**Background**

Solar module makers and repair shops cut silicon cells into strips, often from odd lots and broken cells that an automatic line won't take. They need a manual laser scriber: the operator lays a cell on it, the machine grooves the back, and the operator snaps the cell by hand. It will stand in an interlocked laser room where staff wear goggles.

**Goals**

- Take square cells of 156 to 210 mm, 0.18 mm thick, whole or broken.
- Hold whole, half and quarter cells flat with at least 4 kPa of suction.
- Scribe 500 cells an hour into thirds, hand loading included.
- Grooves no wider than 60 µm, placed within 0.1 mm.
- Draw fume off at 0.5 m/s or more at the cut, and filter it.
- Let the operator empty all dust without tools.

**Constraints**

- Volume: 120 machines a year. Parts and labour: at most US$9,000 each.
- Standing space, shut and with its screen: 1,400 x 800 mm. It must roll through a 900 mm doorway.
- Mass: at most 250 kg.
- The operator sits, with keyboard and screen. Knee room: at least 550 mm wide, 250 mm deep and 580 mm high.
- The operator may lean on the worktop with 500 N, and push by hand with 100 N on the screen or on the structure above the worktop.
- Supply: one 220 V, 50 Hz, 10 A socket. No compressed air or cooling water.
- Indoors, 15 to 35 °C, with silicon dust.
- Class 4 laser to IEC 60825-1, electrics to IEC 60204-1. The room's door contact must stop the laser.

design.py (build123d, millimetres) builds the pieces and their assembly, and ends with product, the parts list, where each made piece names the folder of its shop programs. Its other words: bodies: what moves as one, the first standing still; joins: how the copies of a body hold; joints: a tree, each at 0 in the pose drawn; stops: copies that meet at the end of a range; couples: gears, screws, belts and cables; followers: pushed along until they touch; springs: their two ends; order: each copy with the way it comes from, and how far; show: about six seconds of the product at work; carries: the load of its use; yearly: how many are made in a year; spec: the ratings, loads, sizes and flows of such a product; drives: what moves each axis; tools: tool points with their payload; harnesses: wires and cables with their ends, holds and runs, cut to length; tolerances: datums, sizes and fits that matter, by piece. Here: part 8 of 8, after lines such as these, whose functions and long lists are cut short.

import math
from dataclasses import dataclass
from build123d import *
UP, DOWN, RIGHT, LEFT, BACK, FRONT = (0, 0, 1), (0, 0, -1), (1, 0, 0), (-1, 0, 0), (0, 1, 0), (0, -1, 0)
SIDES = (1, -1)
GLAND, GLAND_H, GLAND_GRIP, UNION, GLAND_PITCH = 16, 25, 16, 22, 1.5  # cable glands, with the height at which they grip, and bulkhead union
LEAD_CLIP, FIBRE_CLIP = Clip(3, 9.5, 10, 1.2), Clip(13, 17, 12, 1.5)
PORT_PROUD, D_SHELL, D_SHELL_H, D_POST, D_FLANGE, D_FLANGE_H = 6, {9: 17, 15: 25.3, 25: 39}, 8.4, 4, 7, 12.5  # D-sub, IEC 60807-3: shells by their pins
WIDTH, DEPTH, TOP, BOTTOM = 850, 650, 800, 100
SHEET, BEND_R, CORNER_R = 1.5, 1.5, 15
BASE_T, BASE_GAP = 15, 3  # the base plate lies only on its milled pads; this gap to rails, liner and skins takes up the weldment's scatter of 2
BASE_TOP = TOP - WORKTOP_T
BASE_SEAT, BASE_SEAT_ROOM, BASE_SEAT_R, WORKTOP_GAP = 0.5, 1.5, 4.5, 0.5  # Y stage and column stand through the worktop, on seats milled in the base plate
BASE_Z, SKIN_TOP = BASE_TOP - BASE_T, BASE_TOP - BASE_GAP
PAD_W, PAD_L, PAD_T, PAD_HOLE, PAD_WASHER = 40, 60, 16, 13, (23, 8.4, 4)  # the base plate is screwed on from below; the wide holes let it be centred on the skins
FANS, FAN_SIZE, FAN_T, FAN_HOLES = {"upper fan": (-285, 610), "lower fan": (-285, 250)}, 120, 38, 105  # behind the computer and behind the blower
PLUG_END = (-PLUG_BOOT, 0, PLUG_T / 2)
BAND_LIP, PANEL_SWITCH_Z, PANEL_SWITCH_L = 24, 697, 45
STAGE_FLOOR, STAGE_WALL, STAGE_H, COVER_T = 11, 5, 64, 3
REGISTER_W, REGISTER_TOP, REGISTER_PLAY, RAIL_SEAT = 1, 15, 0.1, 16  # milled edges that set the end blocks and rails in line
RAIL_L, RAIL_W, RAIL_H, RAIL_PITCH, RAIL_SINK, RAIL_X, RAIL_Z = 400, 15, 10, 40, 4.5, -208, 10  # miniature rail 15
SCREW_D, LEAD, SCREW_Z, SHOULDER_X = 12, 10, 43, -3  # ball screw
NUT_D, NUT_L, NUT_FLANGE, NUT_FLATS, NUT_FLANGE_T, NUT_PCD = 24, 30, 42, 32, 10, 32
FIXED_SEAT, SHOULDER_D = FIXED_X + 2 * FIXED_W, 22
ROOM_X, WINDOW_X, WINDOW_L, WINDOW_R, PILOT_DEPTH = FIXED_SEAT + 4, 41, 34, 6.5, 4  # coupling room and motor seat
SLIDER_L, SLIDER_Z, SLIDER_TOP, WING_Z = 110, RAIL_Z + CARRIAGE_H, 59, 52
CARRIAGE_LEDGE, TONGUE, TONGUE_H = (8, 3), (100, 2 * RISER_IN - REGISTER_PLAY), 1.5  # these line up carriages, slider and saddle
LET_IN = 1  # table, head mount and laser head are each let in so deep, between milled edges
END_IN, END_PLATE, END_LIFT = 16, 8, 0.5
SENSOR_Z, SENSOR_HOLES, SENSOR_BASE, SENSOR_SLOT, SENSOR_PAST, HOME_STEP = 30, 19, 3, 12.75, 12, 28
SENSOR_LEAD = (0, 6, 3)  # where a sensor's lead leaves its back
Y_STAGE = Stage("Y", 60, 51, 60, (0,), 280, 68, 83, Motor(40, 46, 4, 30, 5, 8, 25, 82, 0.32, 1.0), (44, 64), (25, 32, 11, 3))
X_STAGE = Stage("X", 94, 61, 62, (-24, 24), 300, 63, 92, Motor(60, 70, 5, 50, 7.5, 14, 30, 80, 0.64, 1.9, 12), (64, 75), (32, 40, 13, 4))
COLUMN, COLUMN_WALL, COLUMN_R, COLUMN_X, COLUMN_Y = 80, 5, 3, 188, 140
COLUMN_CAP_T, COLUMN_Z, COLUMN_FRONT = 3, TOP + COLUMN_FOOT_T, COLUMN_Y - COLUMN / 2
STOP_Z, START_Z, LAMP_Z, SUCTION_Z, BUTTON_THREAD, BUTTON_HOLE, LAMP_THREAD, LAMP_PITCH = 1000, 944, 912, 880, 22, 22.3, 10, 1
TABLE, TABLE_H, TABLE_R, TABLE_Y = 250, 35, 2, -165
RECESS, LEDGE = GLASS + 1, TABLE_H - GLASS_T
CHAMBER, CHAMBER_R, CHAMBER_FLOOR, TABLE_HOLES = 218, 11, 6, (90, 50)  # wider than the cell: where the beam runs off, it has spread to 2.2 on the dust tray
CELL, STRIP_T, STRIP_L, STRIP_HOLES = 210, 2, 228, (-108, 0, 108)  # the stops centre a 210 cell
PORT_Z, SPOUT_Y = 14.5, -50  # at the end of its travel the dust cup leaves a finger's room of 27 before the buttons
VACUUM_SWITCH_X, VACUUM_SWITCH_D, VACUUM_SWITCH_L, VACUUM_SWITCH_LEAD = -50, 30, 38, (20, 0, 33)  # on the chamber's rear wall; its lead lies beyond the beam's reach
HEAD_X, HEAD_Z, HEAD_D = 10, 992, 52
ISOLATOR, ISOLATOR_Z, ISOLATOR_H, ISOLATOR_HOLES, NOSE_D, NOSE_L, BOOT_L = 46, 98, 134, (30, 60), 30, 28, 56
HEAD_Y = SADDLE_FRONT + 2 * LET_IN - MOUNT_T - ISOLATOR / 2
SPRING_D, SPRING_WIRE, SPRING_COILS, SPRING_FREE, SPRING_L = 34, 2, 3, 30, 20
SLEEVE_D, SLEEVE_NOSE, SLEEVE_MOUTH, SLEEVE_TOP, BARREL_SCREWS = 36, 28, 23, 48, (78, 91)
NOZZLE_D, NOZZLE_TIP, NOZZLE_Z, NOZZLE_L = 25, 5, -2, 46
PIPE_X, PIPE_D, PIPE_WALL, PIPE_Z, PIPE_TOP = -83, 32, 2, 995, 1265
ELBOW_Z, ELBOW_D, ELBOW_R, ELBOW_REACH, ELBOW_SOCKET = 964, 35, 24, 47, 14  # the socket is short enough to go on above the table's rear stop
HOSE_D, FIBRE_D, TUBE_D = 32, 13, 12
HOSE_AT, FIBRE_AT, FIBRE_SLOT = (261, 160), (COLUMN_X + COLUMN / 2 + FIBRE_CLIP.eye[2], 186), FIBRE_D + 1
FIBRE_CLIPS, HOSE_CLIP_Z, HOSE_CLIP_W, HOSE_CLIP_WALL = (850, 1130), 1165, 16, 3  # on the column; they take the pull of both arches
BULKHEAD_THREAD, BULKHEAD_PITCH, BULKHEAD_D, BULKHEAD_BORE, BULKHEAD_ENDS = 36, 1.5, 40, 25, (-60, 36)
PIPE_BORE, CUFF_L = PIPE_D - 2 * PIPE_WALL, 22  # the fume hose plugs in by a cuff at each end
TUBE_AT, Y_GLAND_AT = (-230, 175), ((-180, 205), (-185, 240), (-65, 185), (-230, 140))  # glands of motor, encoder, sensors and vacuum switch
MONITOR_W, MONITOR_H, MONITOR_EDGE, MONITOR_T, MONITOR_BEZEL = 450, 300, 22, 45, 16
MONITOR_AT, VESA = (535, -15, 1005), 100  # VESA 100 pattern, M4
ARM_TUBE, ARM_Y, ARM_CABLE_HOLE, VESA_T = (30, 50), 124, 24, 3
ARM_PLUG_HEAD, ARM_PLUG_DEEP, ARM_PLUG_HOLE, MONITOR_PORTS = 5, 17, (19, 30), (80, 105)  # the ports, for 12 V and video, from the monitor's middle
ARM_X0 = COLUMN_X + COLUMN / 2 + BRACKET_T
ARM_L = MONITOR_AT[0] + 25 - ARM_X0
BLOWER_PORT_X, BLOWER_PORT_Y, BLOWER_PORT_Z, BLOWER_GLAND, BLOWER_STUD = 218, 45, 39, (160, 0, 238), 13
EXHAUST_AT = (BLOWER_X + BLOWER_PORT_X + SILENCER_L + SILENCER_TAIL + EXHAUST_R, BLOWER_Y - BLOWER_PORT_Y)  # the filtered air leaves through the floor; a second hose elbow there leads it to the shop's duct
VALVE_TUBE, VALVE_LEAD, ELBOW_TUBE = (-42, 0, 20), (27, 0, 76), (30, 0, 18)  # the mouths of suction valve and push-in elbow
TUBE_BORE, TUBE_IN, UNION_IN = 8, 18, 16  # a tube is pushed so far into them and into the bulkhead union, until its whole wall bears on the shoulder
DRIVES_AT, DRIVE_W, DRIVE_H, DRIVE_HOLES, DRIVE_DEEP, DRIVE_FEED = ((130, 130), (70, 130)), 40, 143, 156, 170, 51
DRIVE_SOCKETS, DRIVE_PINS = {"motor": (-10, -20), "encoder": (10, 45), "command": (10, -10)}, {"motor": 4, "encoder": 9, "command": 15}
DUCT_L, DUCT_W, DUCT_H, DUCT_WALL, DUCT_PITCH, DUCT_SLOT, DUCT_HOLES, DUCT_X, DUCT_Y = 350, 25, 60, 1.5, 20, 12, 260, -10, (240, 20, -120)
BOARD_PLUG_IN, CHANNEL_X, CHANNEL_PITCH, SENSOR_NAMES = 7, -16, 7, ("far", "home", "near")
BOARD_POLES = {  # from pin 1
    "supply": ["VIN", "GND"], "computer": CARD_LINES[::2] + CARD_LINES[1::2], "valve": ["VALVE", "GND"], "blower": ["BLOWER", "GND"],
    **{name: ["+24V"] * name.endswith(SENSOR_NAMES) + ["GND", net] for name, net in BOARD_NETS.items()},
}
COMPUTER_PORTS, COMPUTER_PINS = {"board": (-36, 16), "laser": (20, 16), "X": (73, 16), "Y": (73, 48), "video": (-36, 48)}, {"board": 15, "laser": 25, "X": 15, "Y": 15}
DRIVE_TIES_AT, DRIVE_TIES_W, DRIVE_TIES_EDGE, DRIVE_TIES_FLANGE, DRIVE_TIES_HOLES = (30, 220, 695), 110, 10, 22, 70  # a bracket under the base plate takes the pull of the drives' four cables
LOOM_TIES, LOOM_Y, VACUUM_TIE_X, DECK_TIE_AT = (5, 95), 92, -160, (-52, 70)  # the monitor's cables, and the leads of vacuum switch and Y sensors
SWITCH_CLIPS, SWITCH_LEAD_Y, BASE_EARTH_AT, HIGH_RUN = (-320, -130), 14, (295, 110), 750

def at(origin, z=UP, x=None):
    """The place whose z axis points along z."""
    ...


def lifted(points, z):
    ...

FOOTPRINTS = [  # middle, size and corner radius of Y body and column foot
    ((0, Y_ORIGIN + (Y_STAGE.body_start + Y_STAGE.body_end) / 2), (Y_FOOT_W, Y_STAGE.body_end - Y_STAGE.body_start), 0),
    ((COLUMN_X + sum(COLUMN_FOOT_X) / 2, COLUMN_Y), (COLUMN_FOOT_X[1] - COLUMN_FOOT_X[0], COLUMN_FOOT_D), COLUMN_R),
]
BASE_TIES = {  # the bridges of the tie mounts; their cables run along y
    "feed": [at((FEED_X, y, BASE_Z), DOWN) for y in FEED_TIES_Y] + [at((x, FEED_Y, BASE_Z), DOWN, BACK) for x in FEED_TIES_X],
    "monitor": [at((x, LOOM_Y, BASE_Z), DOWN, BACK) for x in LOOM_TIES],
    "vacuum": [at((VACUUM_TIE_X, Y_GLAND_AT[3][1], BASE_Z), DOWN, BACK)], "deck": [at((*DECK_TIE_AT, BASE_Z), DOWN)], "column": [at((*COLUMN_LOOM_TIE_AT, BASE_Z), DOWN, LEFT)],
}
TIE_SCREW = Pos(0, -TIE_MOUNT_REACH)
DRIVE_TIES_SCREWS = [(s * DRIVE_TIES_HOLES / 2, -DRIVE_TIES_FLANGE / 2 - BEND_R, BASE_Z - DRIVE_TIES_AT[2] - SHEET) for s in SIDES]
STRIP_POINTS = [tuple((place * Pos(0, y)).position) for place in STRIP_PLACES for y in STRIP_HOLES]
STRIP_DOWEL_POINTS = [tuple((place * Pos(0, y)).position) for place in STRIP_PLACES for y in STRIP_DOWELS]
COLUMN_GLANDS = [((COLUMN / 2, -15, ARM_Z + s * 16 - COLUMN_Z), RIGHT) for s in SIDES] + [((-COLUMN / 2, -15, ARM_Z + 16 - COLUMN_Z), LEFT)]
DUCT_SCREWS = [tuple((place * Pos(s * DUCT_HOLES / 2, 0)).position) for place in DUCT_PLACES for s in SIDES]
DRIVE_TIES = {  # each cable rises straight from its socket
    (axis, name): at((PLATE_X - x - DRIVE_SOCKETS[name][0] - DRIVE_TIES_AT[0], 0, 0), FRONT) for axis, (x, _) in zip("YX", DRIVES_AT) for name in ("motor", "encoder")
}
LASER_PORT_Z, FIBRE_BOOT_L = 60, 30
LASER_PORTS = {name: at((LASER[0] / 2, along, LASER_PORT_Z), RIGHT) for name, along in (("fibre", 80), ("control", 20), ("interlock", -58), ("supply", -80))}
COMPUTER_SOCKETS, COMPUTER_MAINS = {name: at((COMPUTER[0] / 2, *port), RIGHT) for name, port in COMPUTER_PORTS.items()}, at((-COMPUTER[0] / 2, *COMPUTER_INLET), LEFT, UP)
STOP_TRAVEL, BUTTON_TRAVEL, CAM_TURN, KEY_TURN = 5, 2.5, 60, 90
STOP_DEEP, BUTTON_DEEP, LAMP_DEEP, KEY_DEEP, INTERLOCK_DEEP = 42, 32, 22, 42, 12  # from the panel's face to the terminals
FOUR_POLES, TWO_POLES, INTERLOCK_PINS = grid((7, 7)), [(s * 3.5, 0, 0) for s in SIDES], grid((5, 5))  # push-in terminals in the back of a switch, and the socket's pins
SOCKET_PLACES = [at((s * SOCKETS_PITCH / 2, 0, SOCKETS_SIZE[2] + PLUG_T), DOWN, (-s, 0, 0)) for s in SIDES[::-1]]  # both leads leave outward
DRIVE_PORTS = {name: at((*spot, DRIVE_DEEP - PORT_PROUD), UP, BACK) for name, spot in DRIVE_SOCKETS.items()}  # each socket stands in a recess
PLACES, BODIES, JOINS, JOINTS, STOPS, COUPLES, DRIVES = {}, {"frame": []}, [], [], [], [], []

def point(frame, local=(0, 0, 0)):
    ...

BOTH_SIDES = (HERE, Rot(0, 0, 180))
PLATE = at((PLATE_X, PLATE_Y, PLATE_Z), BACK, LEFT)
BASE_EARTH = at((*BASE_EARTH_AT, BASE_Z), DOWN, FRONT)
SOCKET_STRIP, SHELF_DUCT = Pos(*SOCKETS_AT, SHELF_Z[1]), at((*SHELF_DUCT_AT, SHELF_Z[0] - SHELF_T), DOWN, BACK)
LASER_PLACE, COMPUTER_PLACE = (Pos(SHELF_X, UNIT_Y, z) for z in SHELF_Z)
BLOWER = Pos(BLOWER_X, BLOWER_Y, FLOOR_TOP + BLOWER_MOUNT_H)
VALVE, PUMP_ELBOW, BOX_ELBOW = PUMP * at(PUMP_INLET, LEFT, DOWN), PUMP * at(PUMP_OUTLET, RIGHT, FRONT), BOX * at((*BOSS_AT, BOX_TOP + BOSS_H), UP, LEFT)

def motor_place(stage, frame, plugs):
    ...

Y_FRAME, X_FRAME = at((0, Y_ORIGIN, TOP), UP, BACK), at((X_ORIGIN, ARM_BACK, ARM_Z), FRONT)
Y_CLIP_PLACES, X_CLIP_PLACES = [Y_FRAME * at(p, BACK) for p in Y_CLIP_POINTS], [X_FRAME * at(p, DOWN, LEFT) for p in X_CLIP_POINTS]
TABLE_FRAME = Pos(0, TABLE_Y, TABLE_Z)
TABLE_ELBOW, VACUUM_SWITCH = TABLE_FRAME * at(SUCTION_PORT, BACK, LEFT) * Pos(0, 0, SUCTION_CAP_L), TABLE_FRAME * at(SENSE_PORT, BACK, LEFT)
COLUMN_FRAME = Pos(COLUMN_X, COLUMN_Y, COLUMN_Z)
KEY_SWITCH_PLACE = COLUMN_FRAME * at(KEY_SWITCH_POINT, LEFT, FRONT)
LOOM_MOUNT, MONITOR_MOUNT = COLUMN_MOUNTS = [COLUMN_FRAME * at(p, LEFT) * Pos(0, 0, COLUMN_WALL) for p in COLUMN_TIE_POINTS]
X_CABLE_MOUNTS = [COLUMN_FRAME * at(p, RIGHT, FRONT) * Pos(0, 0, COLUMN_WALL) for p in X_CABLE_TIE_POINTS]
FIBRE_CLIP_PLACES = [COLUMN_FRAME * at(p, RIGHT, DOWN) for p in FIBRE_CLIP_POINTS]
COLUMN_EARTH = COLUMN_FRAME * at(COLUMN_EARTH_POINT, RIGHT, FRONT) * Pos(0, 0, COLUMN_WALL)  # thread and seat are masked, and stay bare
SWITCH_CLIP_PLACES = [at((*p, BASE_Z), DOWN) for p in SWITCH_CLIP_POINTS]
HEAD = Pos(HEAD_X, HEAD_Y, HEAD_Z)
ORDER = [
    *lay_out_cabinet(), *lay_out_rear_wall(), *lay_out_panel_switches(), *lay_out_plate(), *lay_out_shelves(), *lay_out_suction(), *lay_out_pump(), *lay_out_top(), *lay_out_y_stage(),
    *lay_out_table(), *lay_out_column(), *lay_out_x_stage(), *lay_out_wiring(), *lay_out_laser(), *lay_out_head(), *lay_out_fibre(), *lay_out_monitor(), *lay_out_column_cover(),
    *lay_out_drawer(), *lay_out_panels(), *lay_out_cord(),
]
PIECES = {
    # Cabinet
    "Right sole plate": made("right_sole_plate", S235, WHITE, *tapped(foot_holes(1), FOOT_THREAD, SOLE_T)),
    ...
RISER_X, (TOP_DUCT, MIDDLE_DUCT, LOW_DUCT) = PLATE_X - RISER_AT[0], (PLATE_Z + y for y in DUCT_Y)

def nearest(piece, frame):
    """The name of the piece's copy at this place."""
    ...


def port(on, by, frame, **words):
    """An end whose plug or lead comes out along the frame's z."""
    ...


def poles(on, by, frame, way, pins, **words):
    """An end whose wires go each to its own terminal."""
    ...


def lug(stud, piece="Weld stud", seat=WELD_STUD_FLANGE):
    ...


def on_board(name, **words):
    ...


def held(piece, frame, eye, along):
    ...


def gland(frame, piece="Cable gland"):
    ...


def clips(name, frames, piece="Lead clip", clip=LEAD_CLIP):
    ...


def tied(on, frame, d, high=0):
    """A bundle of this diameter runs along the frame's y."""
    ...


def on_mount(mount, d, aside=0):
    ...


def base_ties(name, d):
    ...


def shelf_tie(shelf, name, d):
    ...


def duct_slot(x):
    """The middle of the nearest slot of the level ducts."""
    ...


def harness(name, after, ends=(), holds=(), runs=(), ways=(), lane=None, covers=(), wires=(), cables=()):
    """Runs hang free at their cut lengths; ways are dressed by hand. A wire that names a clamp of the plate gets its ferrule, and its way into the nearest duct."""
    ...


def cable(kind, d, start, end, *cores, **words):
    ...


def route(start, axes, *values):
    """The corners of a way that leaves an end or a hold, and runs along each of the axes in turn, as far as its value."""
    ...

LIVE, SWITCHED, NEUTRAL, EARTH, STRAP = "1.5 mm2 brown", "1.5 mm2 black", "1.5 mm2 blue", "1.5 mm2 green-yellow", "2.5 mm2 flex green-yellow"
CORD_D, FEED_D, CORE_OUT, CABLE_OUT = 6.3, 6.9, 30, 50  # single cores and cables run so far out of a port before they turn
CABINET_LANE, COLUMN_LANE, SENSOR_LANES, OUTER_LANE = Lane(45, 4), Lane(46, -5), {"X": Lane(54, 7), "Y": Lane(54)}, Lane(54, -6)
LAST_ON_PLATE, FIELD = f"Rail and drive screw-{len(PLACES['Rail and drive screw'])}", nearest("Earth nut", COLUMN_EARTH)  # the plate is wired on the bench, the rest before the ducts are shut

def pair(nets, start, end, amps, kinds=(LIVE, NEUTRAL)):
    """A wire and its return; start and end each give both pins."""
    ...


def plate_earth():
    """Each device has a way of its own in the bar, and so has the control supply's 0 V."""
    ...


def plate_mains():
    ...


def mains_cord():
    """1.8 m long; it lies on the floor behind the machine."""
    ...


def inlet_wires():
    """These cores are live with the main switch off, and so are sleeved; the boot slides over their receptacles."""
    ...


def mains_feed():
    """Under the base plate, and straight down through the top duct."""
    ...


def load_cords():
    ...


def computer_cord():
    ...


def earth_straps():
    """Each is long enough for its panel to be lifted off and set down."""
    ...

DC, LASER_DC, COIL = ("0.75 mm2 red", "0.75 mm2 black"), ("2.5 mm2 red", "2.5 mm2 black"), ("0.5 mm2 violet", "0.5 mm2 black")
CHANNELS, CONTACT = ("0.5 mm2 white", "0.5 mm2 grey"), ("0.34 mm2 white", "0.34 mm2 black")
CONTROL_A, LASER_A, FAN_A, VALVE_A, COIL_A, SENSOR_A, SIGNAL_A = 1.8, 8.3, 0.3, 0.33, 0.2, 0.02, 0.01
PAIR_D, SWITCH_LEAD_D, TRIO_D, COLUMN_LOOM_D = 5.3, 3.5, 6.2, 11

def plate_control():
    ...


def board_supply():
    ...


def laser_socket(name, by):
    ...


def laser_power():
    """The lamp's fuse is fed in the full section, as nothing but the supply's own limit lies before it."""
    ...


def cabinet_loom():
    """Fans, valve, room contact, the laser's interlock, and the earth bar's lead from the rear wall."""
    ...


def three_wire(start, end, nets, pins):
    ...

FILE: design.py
def panel_switches():
    lane, tail, holds = CABINET_LANE, WIDTH / 2 - 2 * SHEET - PANEL_SWITCH_L, clips("base", SWITCH_CLIP_PLACES)
    right, left = (port(f"Panel switch-{k}", "lead", side * at((tail, 0, PANEL_SWITCH_Z), LEFT)) for k, side in enumerate(BOTH_SIDES, 1))
    from_left = [*route(left, "x yz", CORE_OUT - tail, *holds["base clip 1"]["at"][1:]), *holds, *route(holds["base clip 2"], "x", lane.upright(0)[0]), lane.corner(TOP_DUCT)]
    from_right = [*route(right, "x", tail - DUCT_PITCH), lane.level(TOP_DUCT, tail - CABLE_OUT)]
    return [
        harness(name, FIELD, {"switch": switch}, held_by, ways=[["switch", *way]], lane=lane, cables=[three_wire("switch", "Safety relay", marks, marks)])
        for name, switch, held_by, way, marks in (("Left panel switch", left, holds, from_left, ("P1", "M1", "S7")), ("Right panel switch", right, (), from_right, ("P2", "M2", "S8")))
    ]


def sensor_ends(stage, frame):
    sensors = [frame * at((x, stage.width / 2, SENSOR_Z), BACK) for x in stage.sensors]
    return {name: port(nearest("Slot sensor", sensor), "lead", sensor * at(SENSOR_LEAD, BACK)) for name, sensor in zip(SENSOR_NAMES, sensors)}


def sensor_leads(axis, ends, holds, ways):
    """The three leads share a gland; their housings go on once they are through it."""
    lane, plugs = SENSOR_LANES[axis], {name: f"{axis} {name}" for name in ends}
    cables = [three_wire(name, plug, BOARD_POLES[plug], "123") for name, plug in plugs.items()]
    ends, ways = ends | {plug: on_board(plug, fitted_in_place=True) for plug in plugs.values()}, ways + [[plug, *lane.from_board(plug)] for plug in plugs.values()]
    return harness(f"{axis} sensors", FIELD, ends, holds, ways=ways, lane=lane, covers={"base tie": "ties", "column tie": "ties"}, cables=cables)


def deck_tie(lane, d):
    """Straight behind the lane's place in the upright duct."""
    return on_mount(BASE_TIES["deck"][0] * TIE_SCREW, d, lane.upright(0)[0] - DECK_TIE_AT[0])


def y_sensors():
    """Along the stage's left wall, under the flag's way."""
    ends, wall, tie = sensor_ends(Y_STAGE, Y_FRAME), clips("wall", Y_CLIP_PLACES), deck_tie(SENSOR_LANES["Y"], TRIO_D)
    (_, first_y, z), (x, y), low, high = wall["wall clip 1"]["at"], Y_GLAND_AT[2], TOP + STAGE_FLOOR + 2, TOP + GLAND_H + 20
    home, near = ((x, ends[name]["at"][1] + 15, low) for name in SENSOR_NAMES[1:])
    ways = [
        [home, near, (x, y - CORE_OUT, low), (x, y - CORE_OUT, high), (x, y, high), "gland", (x, y, HIGH_RUN), *route(tie, "y", LOOM_Y + CORE_OUT), "base tie", SENSOR_LANES["Y"].upright(tie["at"][2])],
        ["far", *route(ends["far"], "z y yz", low, first_y - 48, first_y - 20, z), *wall, *route(wall["wall clip 3"], "y", home[1] - 35), home],
        *[[name, *route(ends[name], "z", low), fork] for name, fork in (("home", home), ("near", near))],
    ]
    return sensor_leads("Y", ends, wall | {"gland": gland(Pos(x, y, TOP)), "base tie": tie}, ways)


def vacuum_switch_lead():
    """It swings in an arch beside the table's tube, and is fixed from its gland on."""
    lane, nets = OUTER_LANE, list(zip(BOARD_POLES["vacuum"], "12", ("blue", "brown")))
    ends = {"switch": port("Vacuum switch-1", "lead", VACUUM_SWITCH * at(VACUUM_SWITCH_LEAD, RIGHT)), "vacuum": on_board("vacuum", fitted_in_place=True)}
    ends["strip"] = {"by": "strip", "at": lane.level(MIDDLE_DUCT, lane.from_board("vacuum")[-1][0] - DUCT_PITCH), "along": RIGHT}
    holds = {"gland": gland(Pos(*Y_GLAND_AT[3], TOP), "Lead gland"), **base_ties("vacuum", SWITCH_LEAD_D), "base tie": deck_tie(lane, SWITCH_LEAD_D)}
    ways = [["base tie", lane.upright(holds["base tie"]["at"][2])], ["vacuum", *lane.from_board("vacuum")]]
    lead = cable("2x0.14 robot cable", SWITCH_LEAD_D, "switch", "strip", *[(net, k, k, colour, SIGNAL_A) for net, k, colour in nets])
    wires = [(net, f"strip.{k}", f"vacuum.{k}", f"0.14 mm2 {colour}", SIGNAL_A) for net, k, colour in nets]
    return harness("Vacuum switch", FIELD, ends, holds, [["switch", 275, "gland", 110, "vacuum tie 1", 145, "base tie"]], ways, lane, wires=wires, cables=[lead])


def down_the_column(lane, d, aside, foot, low):
    """The two ties and the way of a bundle from the column's rear corner, through its foot, to the top duct."""
    holds = {"column tie": on_mount(LOOM_MOUNT, d, aside), "base tie": on_mount(BASE_TIES["column"][0] * TIE_SCREW, d, aside)}
    through, over_duct = [(COLUMN_X + foot[0], COLUMN_Y + foot[1], z) for z in (COLUMN_Z + 15, low)], route(holds["base tie"], "y", lane.y)
    return holds, ["column tie", *through, *route(holds["base tie"], "y", COLUMN_FRONT), "base tie", *over_duct, lane.level(TOP_DUCT, duct_slot(over_duct[0][0]))]


def x_sensors():
    """Along the arm's back, and into the column at its top."""
    ends, arm, mouth = sensor_ends(X_STAGE, X_FRAME), clips("arm", X_CLIP_PLACES), gland(COLUMN_FRAME * at(*COLUMN_GLANDS[2]))
    ties, down = down_the_column(SENSOR_LANES["X"], TRIO_D, COLUMN_LOOM_D / 2, (13, 26), HIGH_RUN)
    back_y, (trio,) = arm["arm clip 1"]["at"][1], route(mouth, "x", mouth["at"][0] - 25)
    (top,) = route(ends["home"], "xy", ends["home"]["at"][0] - CORE_OUT, back_y + 5)
    ways = [
        [top, (trio[0] - CORE_OUT, *top[1:]), (trio[0] - CORE_OUT, *trio[1:]), trio, "gland", *route(mouth, "x y xz", COLUMN_X - 16, *ties["column tie"]["at"][1::-1], trio[2] - 40), *down],
        ["far", *route(ends["far"], "y", back_y), *arm, *route(arm["arm clip 3"], "x", trio[0] - 15), trio],
        *[[name, *route(ends[name], "y", top[1]), top] for name in SENSOR_NAMES[1:]],
    ]
    return sensor_leads("X", ends, arm | ties | {"gland": mouth}, ways)


def column_loom():
    """Each control's wires are pushed into it through the column's window; the earth wires of column and base plate join them."""
    lane = COLUMN_LANE
    holds, down = down_the_column(lane, COLUMN_LOOM_D, -TRIO_D / 2, (22, 22), HIGH_RUN + 12)
    x, y, _ = holds["column tie"]["at"]

    def control(copy, z, deep, marks, spots):
        return poles(copy, "ferrule", at((COLUMN_X, COLUMN_FRONT, z), FRONT), DOWN, dict(zip(marks.split(), lifted(spots, -deep))))

    controls = {
        "key": poles("Key switch-1", "ferrule", KEY_SWITCH_PLACE, DOWN, dict(zip("13 14 23 24".split(), lifted(FOUR_POLES, -KEY_DEEP)))),
        "stop": control("Emergency stop body-1", STOP_Z, STOP_DEEP, "11 12 21 22", FOUR_POLES),
        "start": control("Start button body-1", START_Z, BUTTON_DEEP, "13 14", TWO_POLES),
        "lamp": port("Emission lamp-1", "lead", at((COLUMN_X, COLUMN_FRONT + LAMP_DEEP, LAMP_Z), BACK)),
        "suction": control("Suction button body-1", SUCTION_Z, BUTTON_DEEP, "13 14", TWO_POLES),
    }
    ends = controls | {"column": lug(COLUMN_EARTH, "Column earth screw", 0), "base": lug(BASE_EARTH, "Earth screw", 0), "button": on_board("button")}
    forks = [(x, y, min(end["at"][2], STOP_Z)) for end in controls.values()]
    ways = [
        [*forks[1:], *down],
        *[[name, *route(end, "x" if name == "key" else "y", x if name == "key" else y), fork] for (name, end), fork in zip(controls.items(), forks)],
        ["column", *route(ends["column"], "z", down[1][2] + 20), down[1]], ["base", down[3]], ["button", *lane.from_board("button")],
    ]
    wires = [
        *pair("STOP_S11 STOP_S21", "stop.11, stop.21", "Safety relay.S11, Safety relay.S21", SIGNAL_A, CHANNELS),
        *pair("STOP_S12 STOP_S22", "stop.12, stop.22", "Safety relay.S12, Safety relay.S22", SIGNAL_A, CHANNELS),
        *pair("KEY_S31 KEY_S41", "key.13, key.23", "Safety relay.S31, Safety relay.S41", SIGNAL_A, CHANNELS),
        *pair("KEY_S32 KEY_S42", "key.14, key.24", "Safety relay.S32, Safety relay.S42", SIGNAL_A, CHANNELS),
        *pair("START_S33 START_S34", "start.13, start.14", "Safety relay.S33, Safety relay.S34", SIGNAL_A, CHANNELS),
        *pair("LAMP 0VL", "lamp.1, lamp.2", "Lamp fuse.2, Lamp fuse.4", SENSOR_A, COIL),
        *pair("BUTTON GND", "suction.14, suction.13", "button.2, button.1", SIGNAL_A, CONTACT), ("PE", "base.1", "Earth bar.8", STRAP), ("PE", "column.1", "Earth bar.9", STRAP),
    ]
    return harness("Column", FIELD, ends, holds, ways=ways, lane=lane, covers=dict.fromkeys([*holds, down[2]], "spiral"), wires=wires)


# ---------------------------------------------------------------- Wiring: screened cables, outside the ducts

MOTOR_CABLE_D, ENCODER_D, DATA_D, LASER_DATA_D, MONITOR_LEAD_D, MONITOR_LOOM_D = 6.9, 6.5, 6, 8, 4, 8.7
MOTOR_A = {"Y": 1.1, "X": 1.7}
LAST_ON_BRACKET = nearest("Lead clip screw", Pos(DRIVE_TIES_AT) * Pos(DRIVE_TIES_SCREWS[0]))


def drive_socket(axis, name, **words):
    k = "YX".index(axis)
    by = f"{'pluggable 5.08' if name == 'motor' else 'D-sub'} {DRIVE_PINS[name]}"
    return port(f"Servo drive-{k + 1}", by, PLATE * Pos(DRIVES_AT[k]) * DRIVE_PORTS[name] * Pos(0, 0, PORT_PROUD), keyed=f"marked {axis}", **words)


def computer_socket(name):
    by = f"D-sub {COMPUTER_PINS[name]}" if name in COMPUTER_PINS else "HDMI"
    return port("Computer-1", by, COMPUTER_PLACE * COMPUTER_SOCKETS[name] * Pos(0, 0, PORT_PROUD), keyed=f"marked {name}; the board's is of the other gender")


def servo_cable(stage, name, motor, mouth, run, ties=(), **words):
    """It is threaded down through its gland from the motor's side, and gets the drive's plug afterwards."""
    amps, socket = MOTOR_A[stage.name], motor * at(stage.motor.plugs[name], BACK)
    by, kind, d, cores = {
        "motor": ("M12 power 4", "4x0.75 screened cable", MOTOR_CABLE_D, [("U", "1", "1", "brown", amps), ("V", "2", "2", "black", amps), ("W", "3", "3", "grey", amps), ("PE", "4", "4", "green-yellow")]),
        "encoder": ("M12 8", "2x2x0.25 twisted pair screened cable", ENCODER_D, [("5V", "2", "7", "brown", 0.15), ("GND", "1", "8", "white", 0.15), ("SD+", "3", "1", "green", SIGNAL_A), ("SD-", "4", "2", "yellow", SIGNAL_A)]),
    }[name]
    ends = {"drive": drive_socket(stage.name, name, fitted_in_place=True), "motor": port(f"{stage.name} servo motor-1", by, socket, **words)}
    holds = {"tie": tied("Tie bracket-1", Pos(DRIVE_TIES_AT) * DRIVE_TIES[stage.name, name], d), "gland": gland(mouth), **dict(ties)}
    cores = [(net if net == "PE" else f"{stage.name}_{net}", *rest) for net, *rest in cores]
    return harness(f"{stage.name} {name}", LAST_ON_BRACKET, ends, holds, [run], cables=[cable(kind, d, "motor", "drive", *cores)])


def servo_cables():
    """Those of the X motor rise side by side on the column's left wall, clear of the buttons."""
    y_motor, x_motor = motor_place(Y_STAGE, Y_FRAME, UP), motor_place(X_STAGE, X_FRAME, BACK)

    def up_the_column(name, mouth, side, d, lengths):
        ties = {f"column tie {k}": on_mount(mount, d, side * MOTOR_CABLE_D / 2) for k, mount in enumerate(X_CABLE_MOUNTS, 1)}
        below, (first, rise, between, over, last) = route(ties["column tie 1"], "z", BASE_Z), lengths
        run = ["drive", first, "tie", rise, (COLUMN_X - 70, COLUMN_Y + 20, HIGH_RUN - 15), *below, "column tie 1", between, "column tie 2", over, "gland", last, "motor"]
        return servo_cable(X_STAGE, name, x_motor, COLUMN_FRAME * at(*mouth), run, ties, exit=LEFT)

    return [
        servo_cable(Y_STAGE, "motor", y_motor, Pos(*Y_GLAND_AT[0], TOP), ["drive", 150, "tie", 280, "gland", 165, "motor"]),
        servo_cable(Y_STAGE, "encoder", y_motor, Pos(*Y_GLAND_AT[1], TOP), ["drive", 78, "tie", 248, "gland", 170, "motor"]),
        up_the_column("motor", COLUMN_GLANDS[1], -1, MOTOR_CABLE_D, (150, 250, 115, 185, 98)), up_the_column("encoder", COLUMN_GLANDS[0], 1, ENCODER_D, (78, 280, 115, 215, 128)),
    ]


def data_cables():
    """Made to length, pin to pin, in twisted pairs under a screen; their hoods are screwed on."""
    links = (
        ("Y", "Y command", drive_socket("Y", "command"), DATA_D, 75), ("X", "X command", drive_socket("X", "command"), DATA_D, 150),
        ("laser", "Laser control", laser_socket("control", "D-sub 25"), LASER_DATA_D, 150), ("board", "Board link", on_board("computer"), DATA_D, 260),
    )
    return [
        harness(name, "Fibre hatch-1", {"computer": computer_socket(socket), "unit": unit}, runs=[["computer", length, "unit"]], cables=[cable("twisted pair data cable", d, "computer", "unit", amps=0.1)])
        for socket, name, unit, d, length in links
    ]


def monitor_cables():
    """12 V and video run together under the base plate, up the column's right front corner, and through the arm."""
    back = [at(MONITOR_AT, FRONT) * at((x, 0, -MONITOR_T - PORT_PROUD), DOWN, BACK) for x in MONITOR_PORTS]
    ends = {
        "adapter": port("Monitor adapter-1", "lead", SOCKET_STRIP * SOCKET_PLACES[1] * at(PLUG_END, LEFT)), "computer": computer_socket("video"),
        "power": port("Monitor-1", "barrel", back[0]), "video": port("Monitor-1", "HDMI", back[1]),
    }
    holds = base_ties("monitor", MONITOR_LOOM_D) | {"column tie": on_mount(MONITOR_MOUNT, MONITOR_LOOM_D), "arm": {"at": [ARM_X0 + ARM_L + ARM_PLUG_HEAD, ARM_Y, MONITOR_AT[2]], "along": RIGHT}}
    foot, elbow = [(COLUMN_X - 15, LOOM_Y + 10, HIGH_RUN + 10), *route(holds["column tie"], "z", BASE_TOP)], route(holds["column tie"], "z x", MONITOR_AT[2] + 5, ARM_X0 + CORE_OUT)
    runs = [
        ["adapter", 275, "monitor tie 1"], ["arm", 90, "power"],
        ["computer", 230, "monitor tie 1", 91, "monitor tie 2", 200, *foot, "column tie", 498, *elbow, "arm", 110, "video"],
    ]
    cables = [cable("2x0.5 cable", MONITOR_LEAD_D, "adapter", "power", ("+12", "1", "1", "red", 1.7), ("GND_MONITOR", "2", "2", "black", 1.7)), cable("HDMI cable", DATA_D, "computer", "video", amps=0.05)]
    return harness("Monitor", "Monitor screw-1", ends, holds, runs, cables=cables)



FIBRE_ARCH, HOSE_ARCH = ((60, 5, 1590), (115, 100, 1605), (185, 190, 1500)), ((-60, -20, 1500), (115, 80, 1640), (245, 150, 1500))
FIBRE_SWEEP = (160, 198, 555)  # behind the drives


def fibre():
    """Armoured, and fast to both source and output head; it arches close under the fume hose, and bends only as the head moves."""
    ends = {
        "head": port("Laser output head-1", "lead", HEAD * Pos(0, 0, ISOLATOR_Z + ISOLATOR_H + BOOT_L)),
        "source": port("Laser source-1", "lead", LASER_PLACE * LASER_PORTS["fibre"] * Pos(0, 0, FIBRE_BOOT_L)),
    }
    run = ["head", 970, *FIBRE_ARCH, "column clip 2", FIBRE_CLIPS[1] - FIBRE_CLIPS[0], "column clip 1", 545, (*FIBRE_AT, TOP), (*FIBRE_AT, HIGH_RUN), FIBRE_SWEEP, "source"]
    return harness("Fibre", "Hose cuff-1", ends, clips("column", FIBRE_CLIP_PLACES, "Fibre clip", FIBRE_CLIP), [run], cables=[cable("black armoured fibre", FIBRE_D, "source", "head")])


def fume_hose():
    ends = {"inlet": port("Hose cuff-1", "fitting", Pos(PIPE_X, HEAD_Y, PIPE_TOP + CUFF_L)), "outlet": port("Hose cuff-2", "fitting", Pos(*HOSE_AT, COLUMN_Z + BULKHEAD_ENDS[1] + CUFF_L))}
    holds = {"clip": held("Hose clip", Pos(*HOSE_AT, HOSE_CLIP_Z), (0, 0, 0), UP)}
    return harness("Fume hose", "Fibre hatch-1", ends, holds, [["inlet", 1005, *HOSE_ARCH, "clip", 295, "outlet"]], cables=[cable("black PU hose 32x28", HOSE_D, "inlet", "outlet")])


def tube(name, inlet, outlet, *run, holds=()):
    return harness(name, LAST_ON_BRACKET, {"inlet": inlet, "outlet": outlet}, holds, [["inlet", *run, "outlet"]], cables=[cable(f"black PU hose {TUBE_D}x{TUBE_BORE}", TUBE_D, "inlet", "outlet")])

def tubes():
    """From the table in a free arch to the bulkhead, on to the valve, and from the pump to the dust box."""
    table, pump, box = (port(nearest("Push-in elbow", elbow), "fitting", elbow * at(ELBOW_TUBE, RIGHT) * Pos(0, 0, -TUBE_IN)) for elbow in (TABLE_ELBOW, PUMP_ELBOW, BOX_ELBOW))
    above, below = (port("Tube bulkhead-1", "fitting", at((*TUBE_AT, TOP + z), way)) for z, way in ((0, UP), (-UNION_IN, DOWN)))
    valve = port("Suction valve-1", "fitting", VALVE * at(VALVE_TUBE, LEFT) * Pos(0, 0, -TUBE_IN))
    tie = {"tie": shelf_tie(2, "tube", TUBE_D)}
    return [tube("Table tube", table, above, 355), tube("Valve tube", below, valve, 345, "tie", 235, holds=tie), tube("Exhaust tube", pump, box, 230)]


HARNESSES = [
    mains_cord(), inlet_wires(), mains_feed(), plate_mains(), plate_earth(), *load_cords(), computer_cord(), *earth_straps(),
    plate_control(), board_supply(), laser_power(), cabinet_loom(), *panel_switches(), y_sensors(), x_sensors(), vacuum_switch_lead(), column_loom(),
    *servo_cables(), *data_cables(), monitor_cables(), fibre(), fume_hose(), *tubes(),
]


# ---------------------------------------------------------------- Product


def stage_tolerances(stage):
    """The screw's bores are held to the faces that their pieces stand on, so that it runs true to the rails."""

    def bores(*places):
        return [{"at": [x, 0, SCREW_Z], "size": "H7", "position": BORE_ZONE} for x in places]

    def sole(x):
        return [[x, 0, STAGE_FLOOR], [x, -stage.block_w / 2, REGISTER_TOP], [0, 0, REGISTER_TOP]]

    rail_seats = [[RAIL_X, y, RAIL_Z] for y in stage.rails] + [[RAIL_X, stage.rails[0] - RAIL_W / 2, (RAIL_Z + STAGE_FLOOR) / 2]]
    carriage_seat = [[0, stage.rails[0], SLIDER_Z], [0, stage.ledge[0], SLIDER_Z - CARRIAGE_LEDGE[1] / 2]]
    return {
        f"{stage.name} body": {"features": [{"at": seat, "place": SEAT_BAND} for seat in rail_seats]},
        f"{stage.name} drive housing": {"datums": sole(WINDOW_X), "features": bores(FIXED_SEAT / 2, stage.motor_x - PILOT_DEPTH / 2)},
        f"{stage.name} end block": {"datums": sole(-END_IN / 2), "features": bores(-END_IN / 2)},
        f"{stage.name} slider": {"datums": carriage_seat, "features": bores((NUT_L - SLIDER_L) / 2)},
    }


BORE_ZONE, SEAT_BAND, BASE_BAND = 0.03, 0.02, 0.03
TOLERANCES = {
    **stage_tolerances(Y_STAGE),
    **stage_tolerances(X_STAGE),
    "Mounting pad": {"features": [{"at": [PAD_HOLE, 0, PAD_T], "place": BASE_BAND}]},
    "Base plate": {  # both seats in one plane keep the cell in focus
        "datums": [[0, 0, 0]], "features": [{"at": [x + w / 2, y, BASE_T - BASE_SEAT], "place": BASE_BAND} for (x, y), (w, _), _ in FOOTPRINTS],
    },
    "Table base": {"datums": [[0, 0, LET_IN]], "features": [{"at": [0, -(CHAMBER + RECESS) / 4, LEDGE], "place": SEAT_BAND, "ra": 0.8}]},  # the glass seals on this ledge
}
AMBIENT = [15, 35]
BLOWER_IN, BLOWER_OUT = (point(BLOWER, (BLOWER_PORT_X - 10, s * BLOWER_PORT_Y, BLOWER_PORT_Z)) for s in SIDES)
TABLE_OUT, PUMP_IN, PUMP_OUT = point(TABLE_ELBOW, (0, 0, -24)), point(VALVE, (0, 0, 10)), point(PUMP_ELBOW, (0, 0, -16))
PASS = CELL / 2 + 15  # the head runs up outside the cell
MIDDLE_LINE = HEAD_Y - TABLE_Y

product = {
    "name": "manual laser solar cell scriber",
    "yearly": 120,
    "pieces": PIECES,
    "bodies": BODIES,
    "joins": JOINS,
    "joints": JOINTS,
    "stops": STOPS,
    "couples": COUPLES,
    "followers": [{"joint": "lens", "between": ["Lens sleeve-1", "Focus ring-1"], "toward": -1}],
    "springs": [{"copy": "Focus spring-1", "from": ["lens", point(HEAD, (0, 0, SLEEVE_TOP))], "to": ["x axis", point(HEAD, (0, 0, SLEEVE_TOP + SPRING_L))]}],
    "drives": DRIVES,
    "tools": [
        {"on": "Glass plate-1", "at": point(TABLE_FRAME, (0, 0, TABLE_H)), "payload_kg": 1},
        {"on": "Nozzle-1", "at": point(HEAD, (0, 0, NOZZLE_Z - NOZZLE_L)), "payload_kg": 0},
    ],
    "carries": [{"on": ["Worktop-1", "Base plate-1"], "newtons": 500}, {"on": ["Drawer tray-1"], "newtons": 60}],
    # Mains, 220 V 7 A, in wires of 1.5 mm2 and cords of 1 mm2: cord, fused inlet, main switch, breaker, terminals L and N.
    #   Always live: control supply, and by the socket strip the computer, 60 W, and the adapter of the 12 V monitor, 20 W.
    #   Behind the filter and both contactors in series, on L1 and N1: Y and X drives, laser supply, the 180 W vacuum pump with its own thermal cut-out, and by its own breaker and relay the 400 W blower.
    # Earth: inlet to its own stud on the cabinet; from the cabinet to both side panels, the rear cover and the earth bar; from the bar to each mains device, base plate, column and 0 V.
    # Laser supply, 24 V 14.6 A, in cores of 2.5 mm2: laser source, and by its fuse the emission lamp, which so burns whenever the laser has power.
    # Each drive: its motor by 4 x 0.75 and its encoder by two pairs, both screened. The computer's card gives the steps, and the laser's power, frequency and gate.
    # Control supply, 24 V 5 A, by a 2.5 A fuse on +24 and 0V: two fans, safety relay, interface board. Supplies in 0.75 mm2, coils and safety channels in 0.5.
    #   Safety relay: stop button, key switch and room contact, each on two channels, and both panel switches drop the contactors, open the laser's interlock and take the drives' torque off.
    #     The start button resets it, but only if the mirror contacts of both contactors have closed.
    #   Interface board: six slot sensors, suction button, vacuum switch and the relay's ready contact in; valve and blower relay out; a 15-way screened cable to the card.
    #     Ready is the card's stop input: when it or the vacuum in the table's chamber is lost, steps and gate end, and a new job needs homing and a new command.
    #     The card opens the gate only while the nozzle is over the dust tray.
    "harnesses": HARNESSES,
    "order": ORDER,
    "tolerances": TOLERANCES,
    "show": [
        {"move": {"drawer": 150, "start button": BUTTON_TRAVEL}, "seconds": 0.6},
        {"light": True, "seconds": 0.2},
        {"move": {"start button": 0, "suction button": BUTTON_TRAVEL}, "seconds": 0.2},
        {"move": {"y axis": MIDDLE_LINE - CELL / 6, "x axis": -PASS - HEAD_X}, "seconds": 0.8},
        {"move": {"x axis": PASS - HEAD_X, **dict.fromkeys(FANS, 720)}, "seconds": 1, "steady": True},
        {"move": {"y axis": MIDDLE_LINE + CELL / 6}, "seconds": 0.5},
        {"move": {"x axis": -PASS - HEAD_X, **dict.fromkeys(FANS, 1440)}, "seconds": 1, "steady": True},
        {"move": {"y axis": -20, "x axis": 0}, "seconds": 0.9},
        {"move": {"suction button": 0}, "seconds": 0.2},
        {"move": {"y axis": 0, "drawer": 0}, "seconds": 0.6},
    ],
    "spec": {
        "grams": 200000,
        "size": [1185, 685, None],
        "volts": 220,
        "watts": 1500,
        "rpm": 3000,  # the servos' rating; 400 mm/s takes 2400
        "use": "indoor, workshop",
        "range_c": AMBIENT,
        "celsius": AMBIENT,
        "wafer": CELL,  # the side of a square cell
        "mbar": 923,  # absolute: 90 below the room under a whole cell, 72 under a half, 58 under a quarter; with no cell, 45
        "vacuum": ["Table base-1", "Glass plate-1", "Return pipe-1", "Dust spout-1", "Dust cup-1", "Suction cap-1", "Tray front-1"],
        "wetted": ["Fume pipe-1", "Hose bulkhead-1", "Inlet spigot-1", "Dust box shell-1", "Dust box floor-1", "Dust cup-1", "Dust tray-1"],
        "meets": ["air", "silicon dust"],
        "mates": [["Monitor plate-1", "VESA 100"], ["Suction cap-1", "G3/8"], ["Table base-1", "G3/8"], ["Exhaust boss-1", "G3/8"]],
        "flows": [
            {"of": "air", "bar": 0.09, "in": point(TABLE_FRAME, (-CELL / 4, 0, PORT_Z)), "out": TABLE_OUT, "bore": 5},  # from the chamber, through the dust cup
            {"of": "air", "bar": 0.09, "in": TABLE_OUT, "out": PUMP_IN, "bore": 5},
            {"of": "air", "bar": 0.04, "in": [PIPE_X + ELBOW_REACH - 3, HEAD_Y, ELBOW_Z], "out": BLOWER_IN, "bore": 18},  # fume: 0.5 m/s at the cut needs this bore at best, and about 20 by the sum that gives 0.65; the line has 23, and draws 52 m3/h
            {"of": "air", "bar": 0.04, "in": PUMP_OUT, "out": BLOWER_IN, "bore": 5},  # through the dust box and its filter
            {"of": "air", "bar": 0.01, "in": BLOWER_OUT, "out": [*EXHAUST_AT, BOTTOM - 10], "bore": 25},
        ],
    },
}
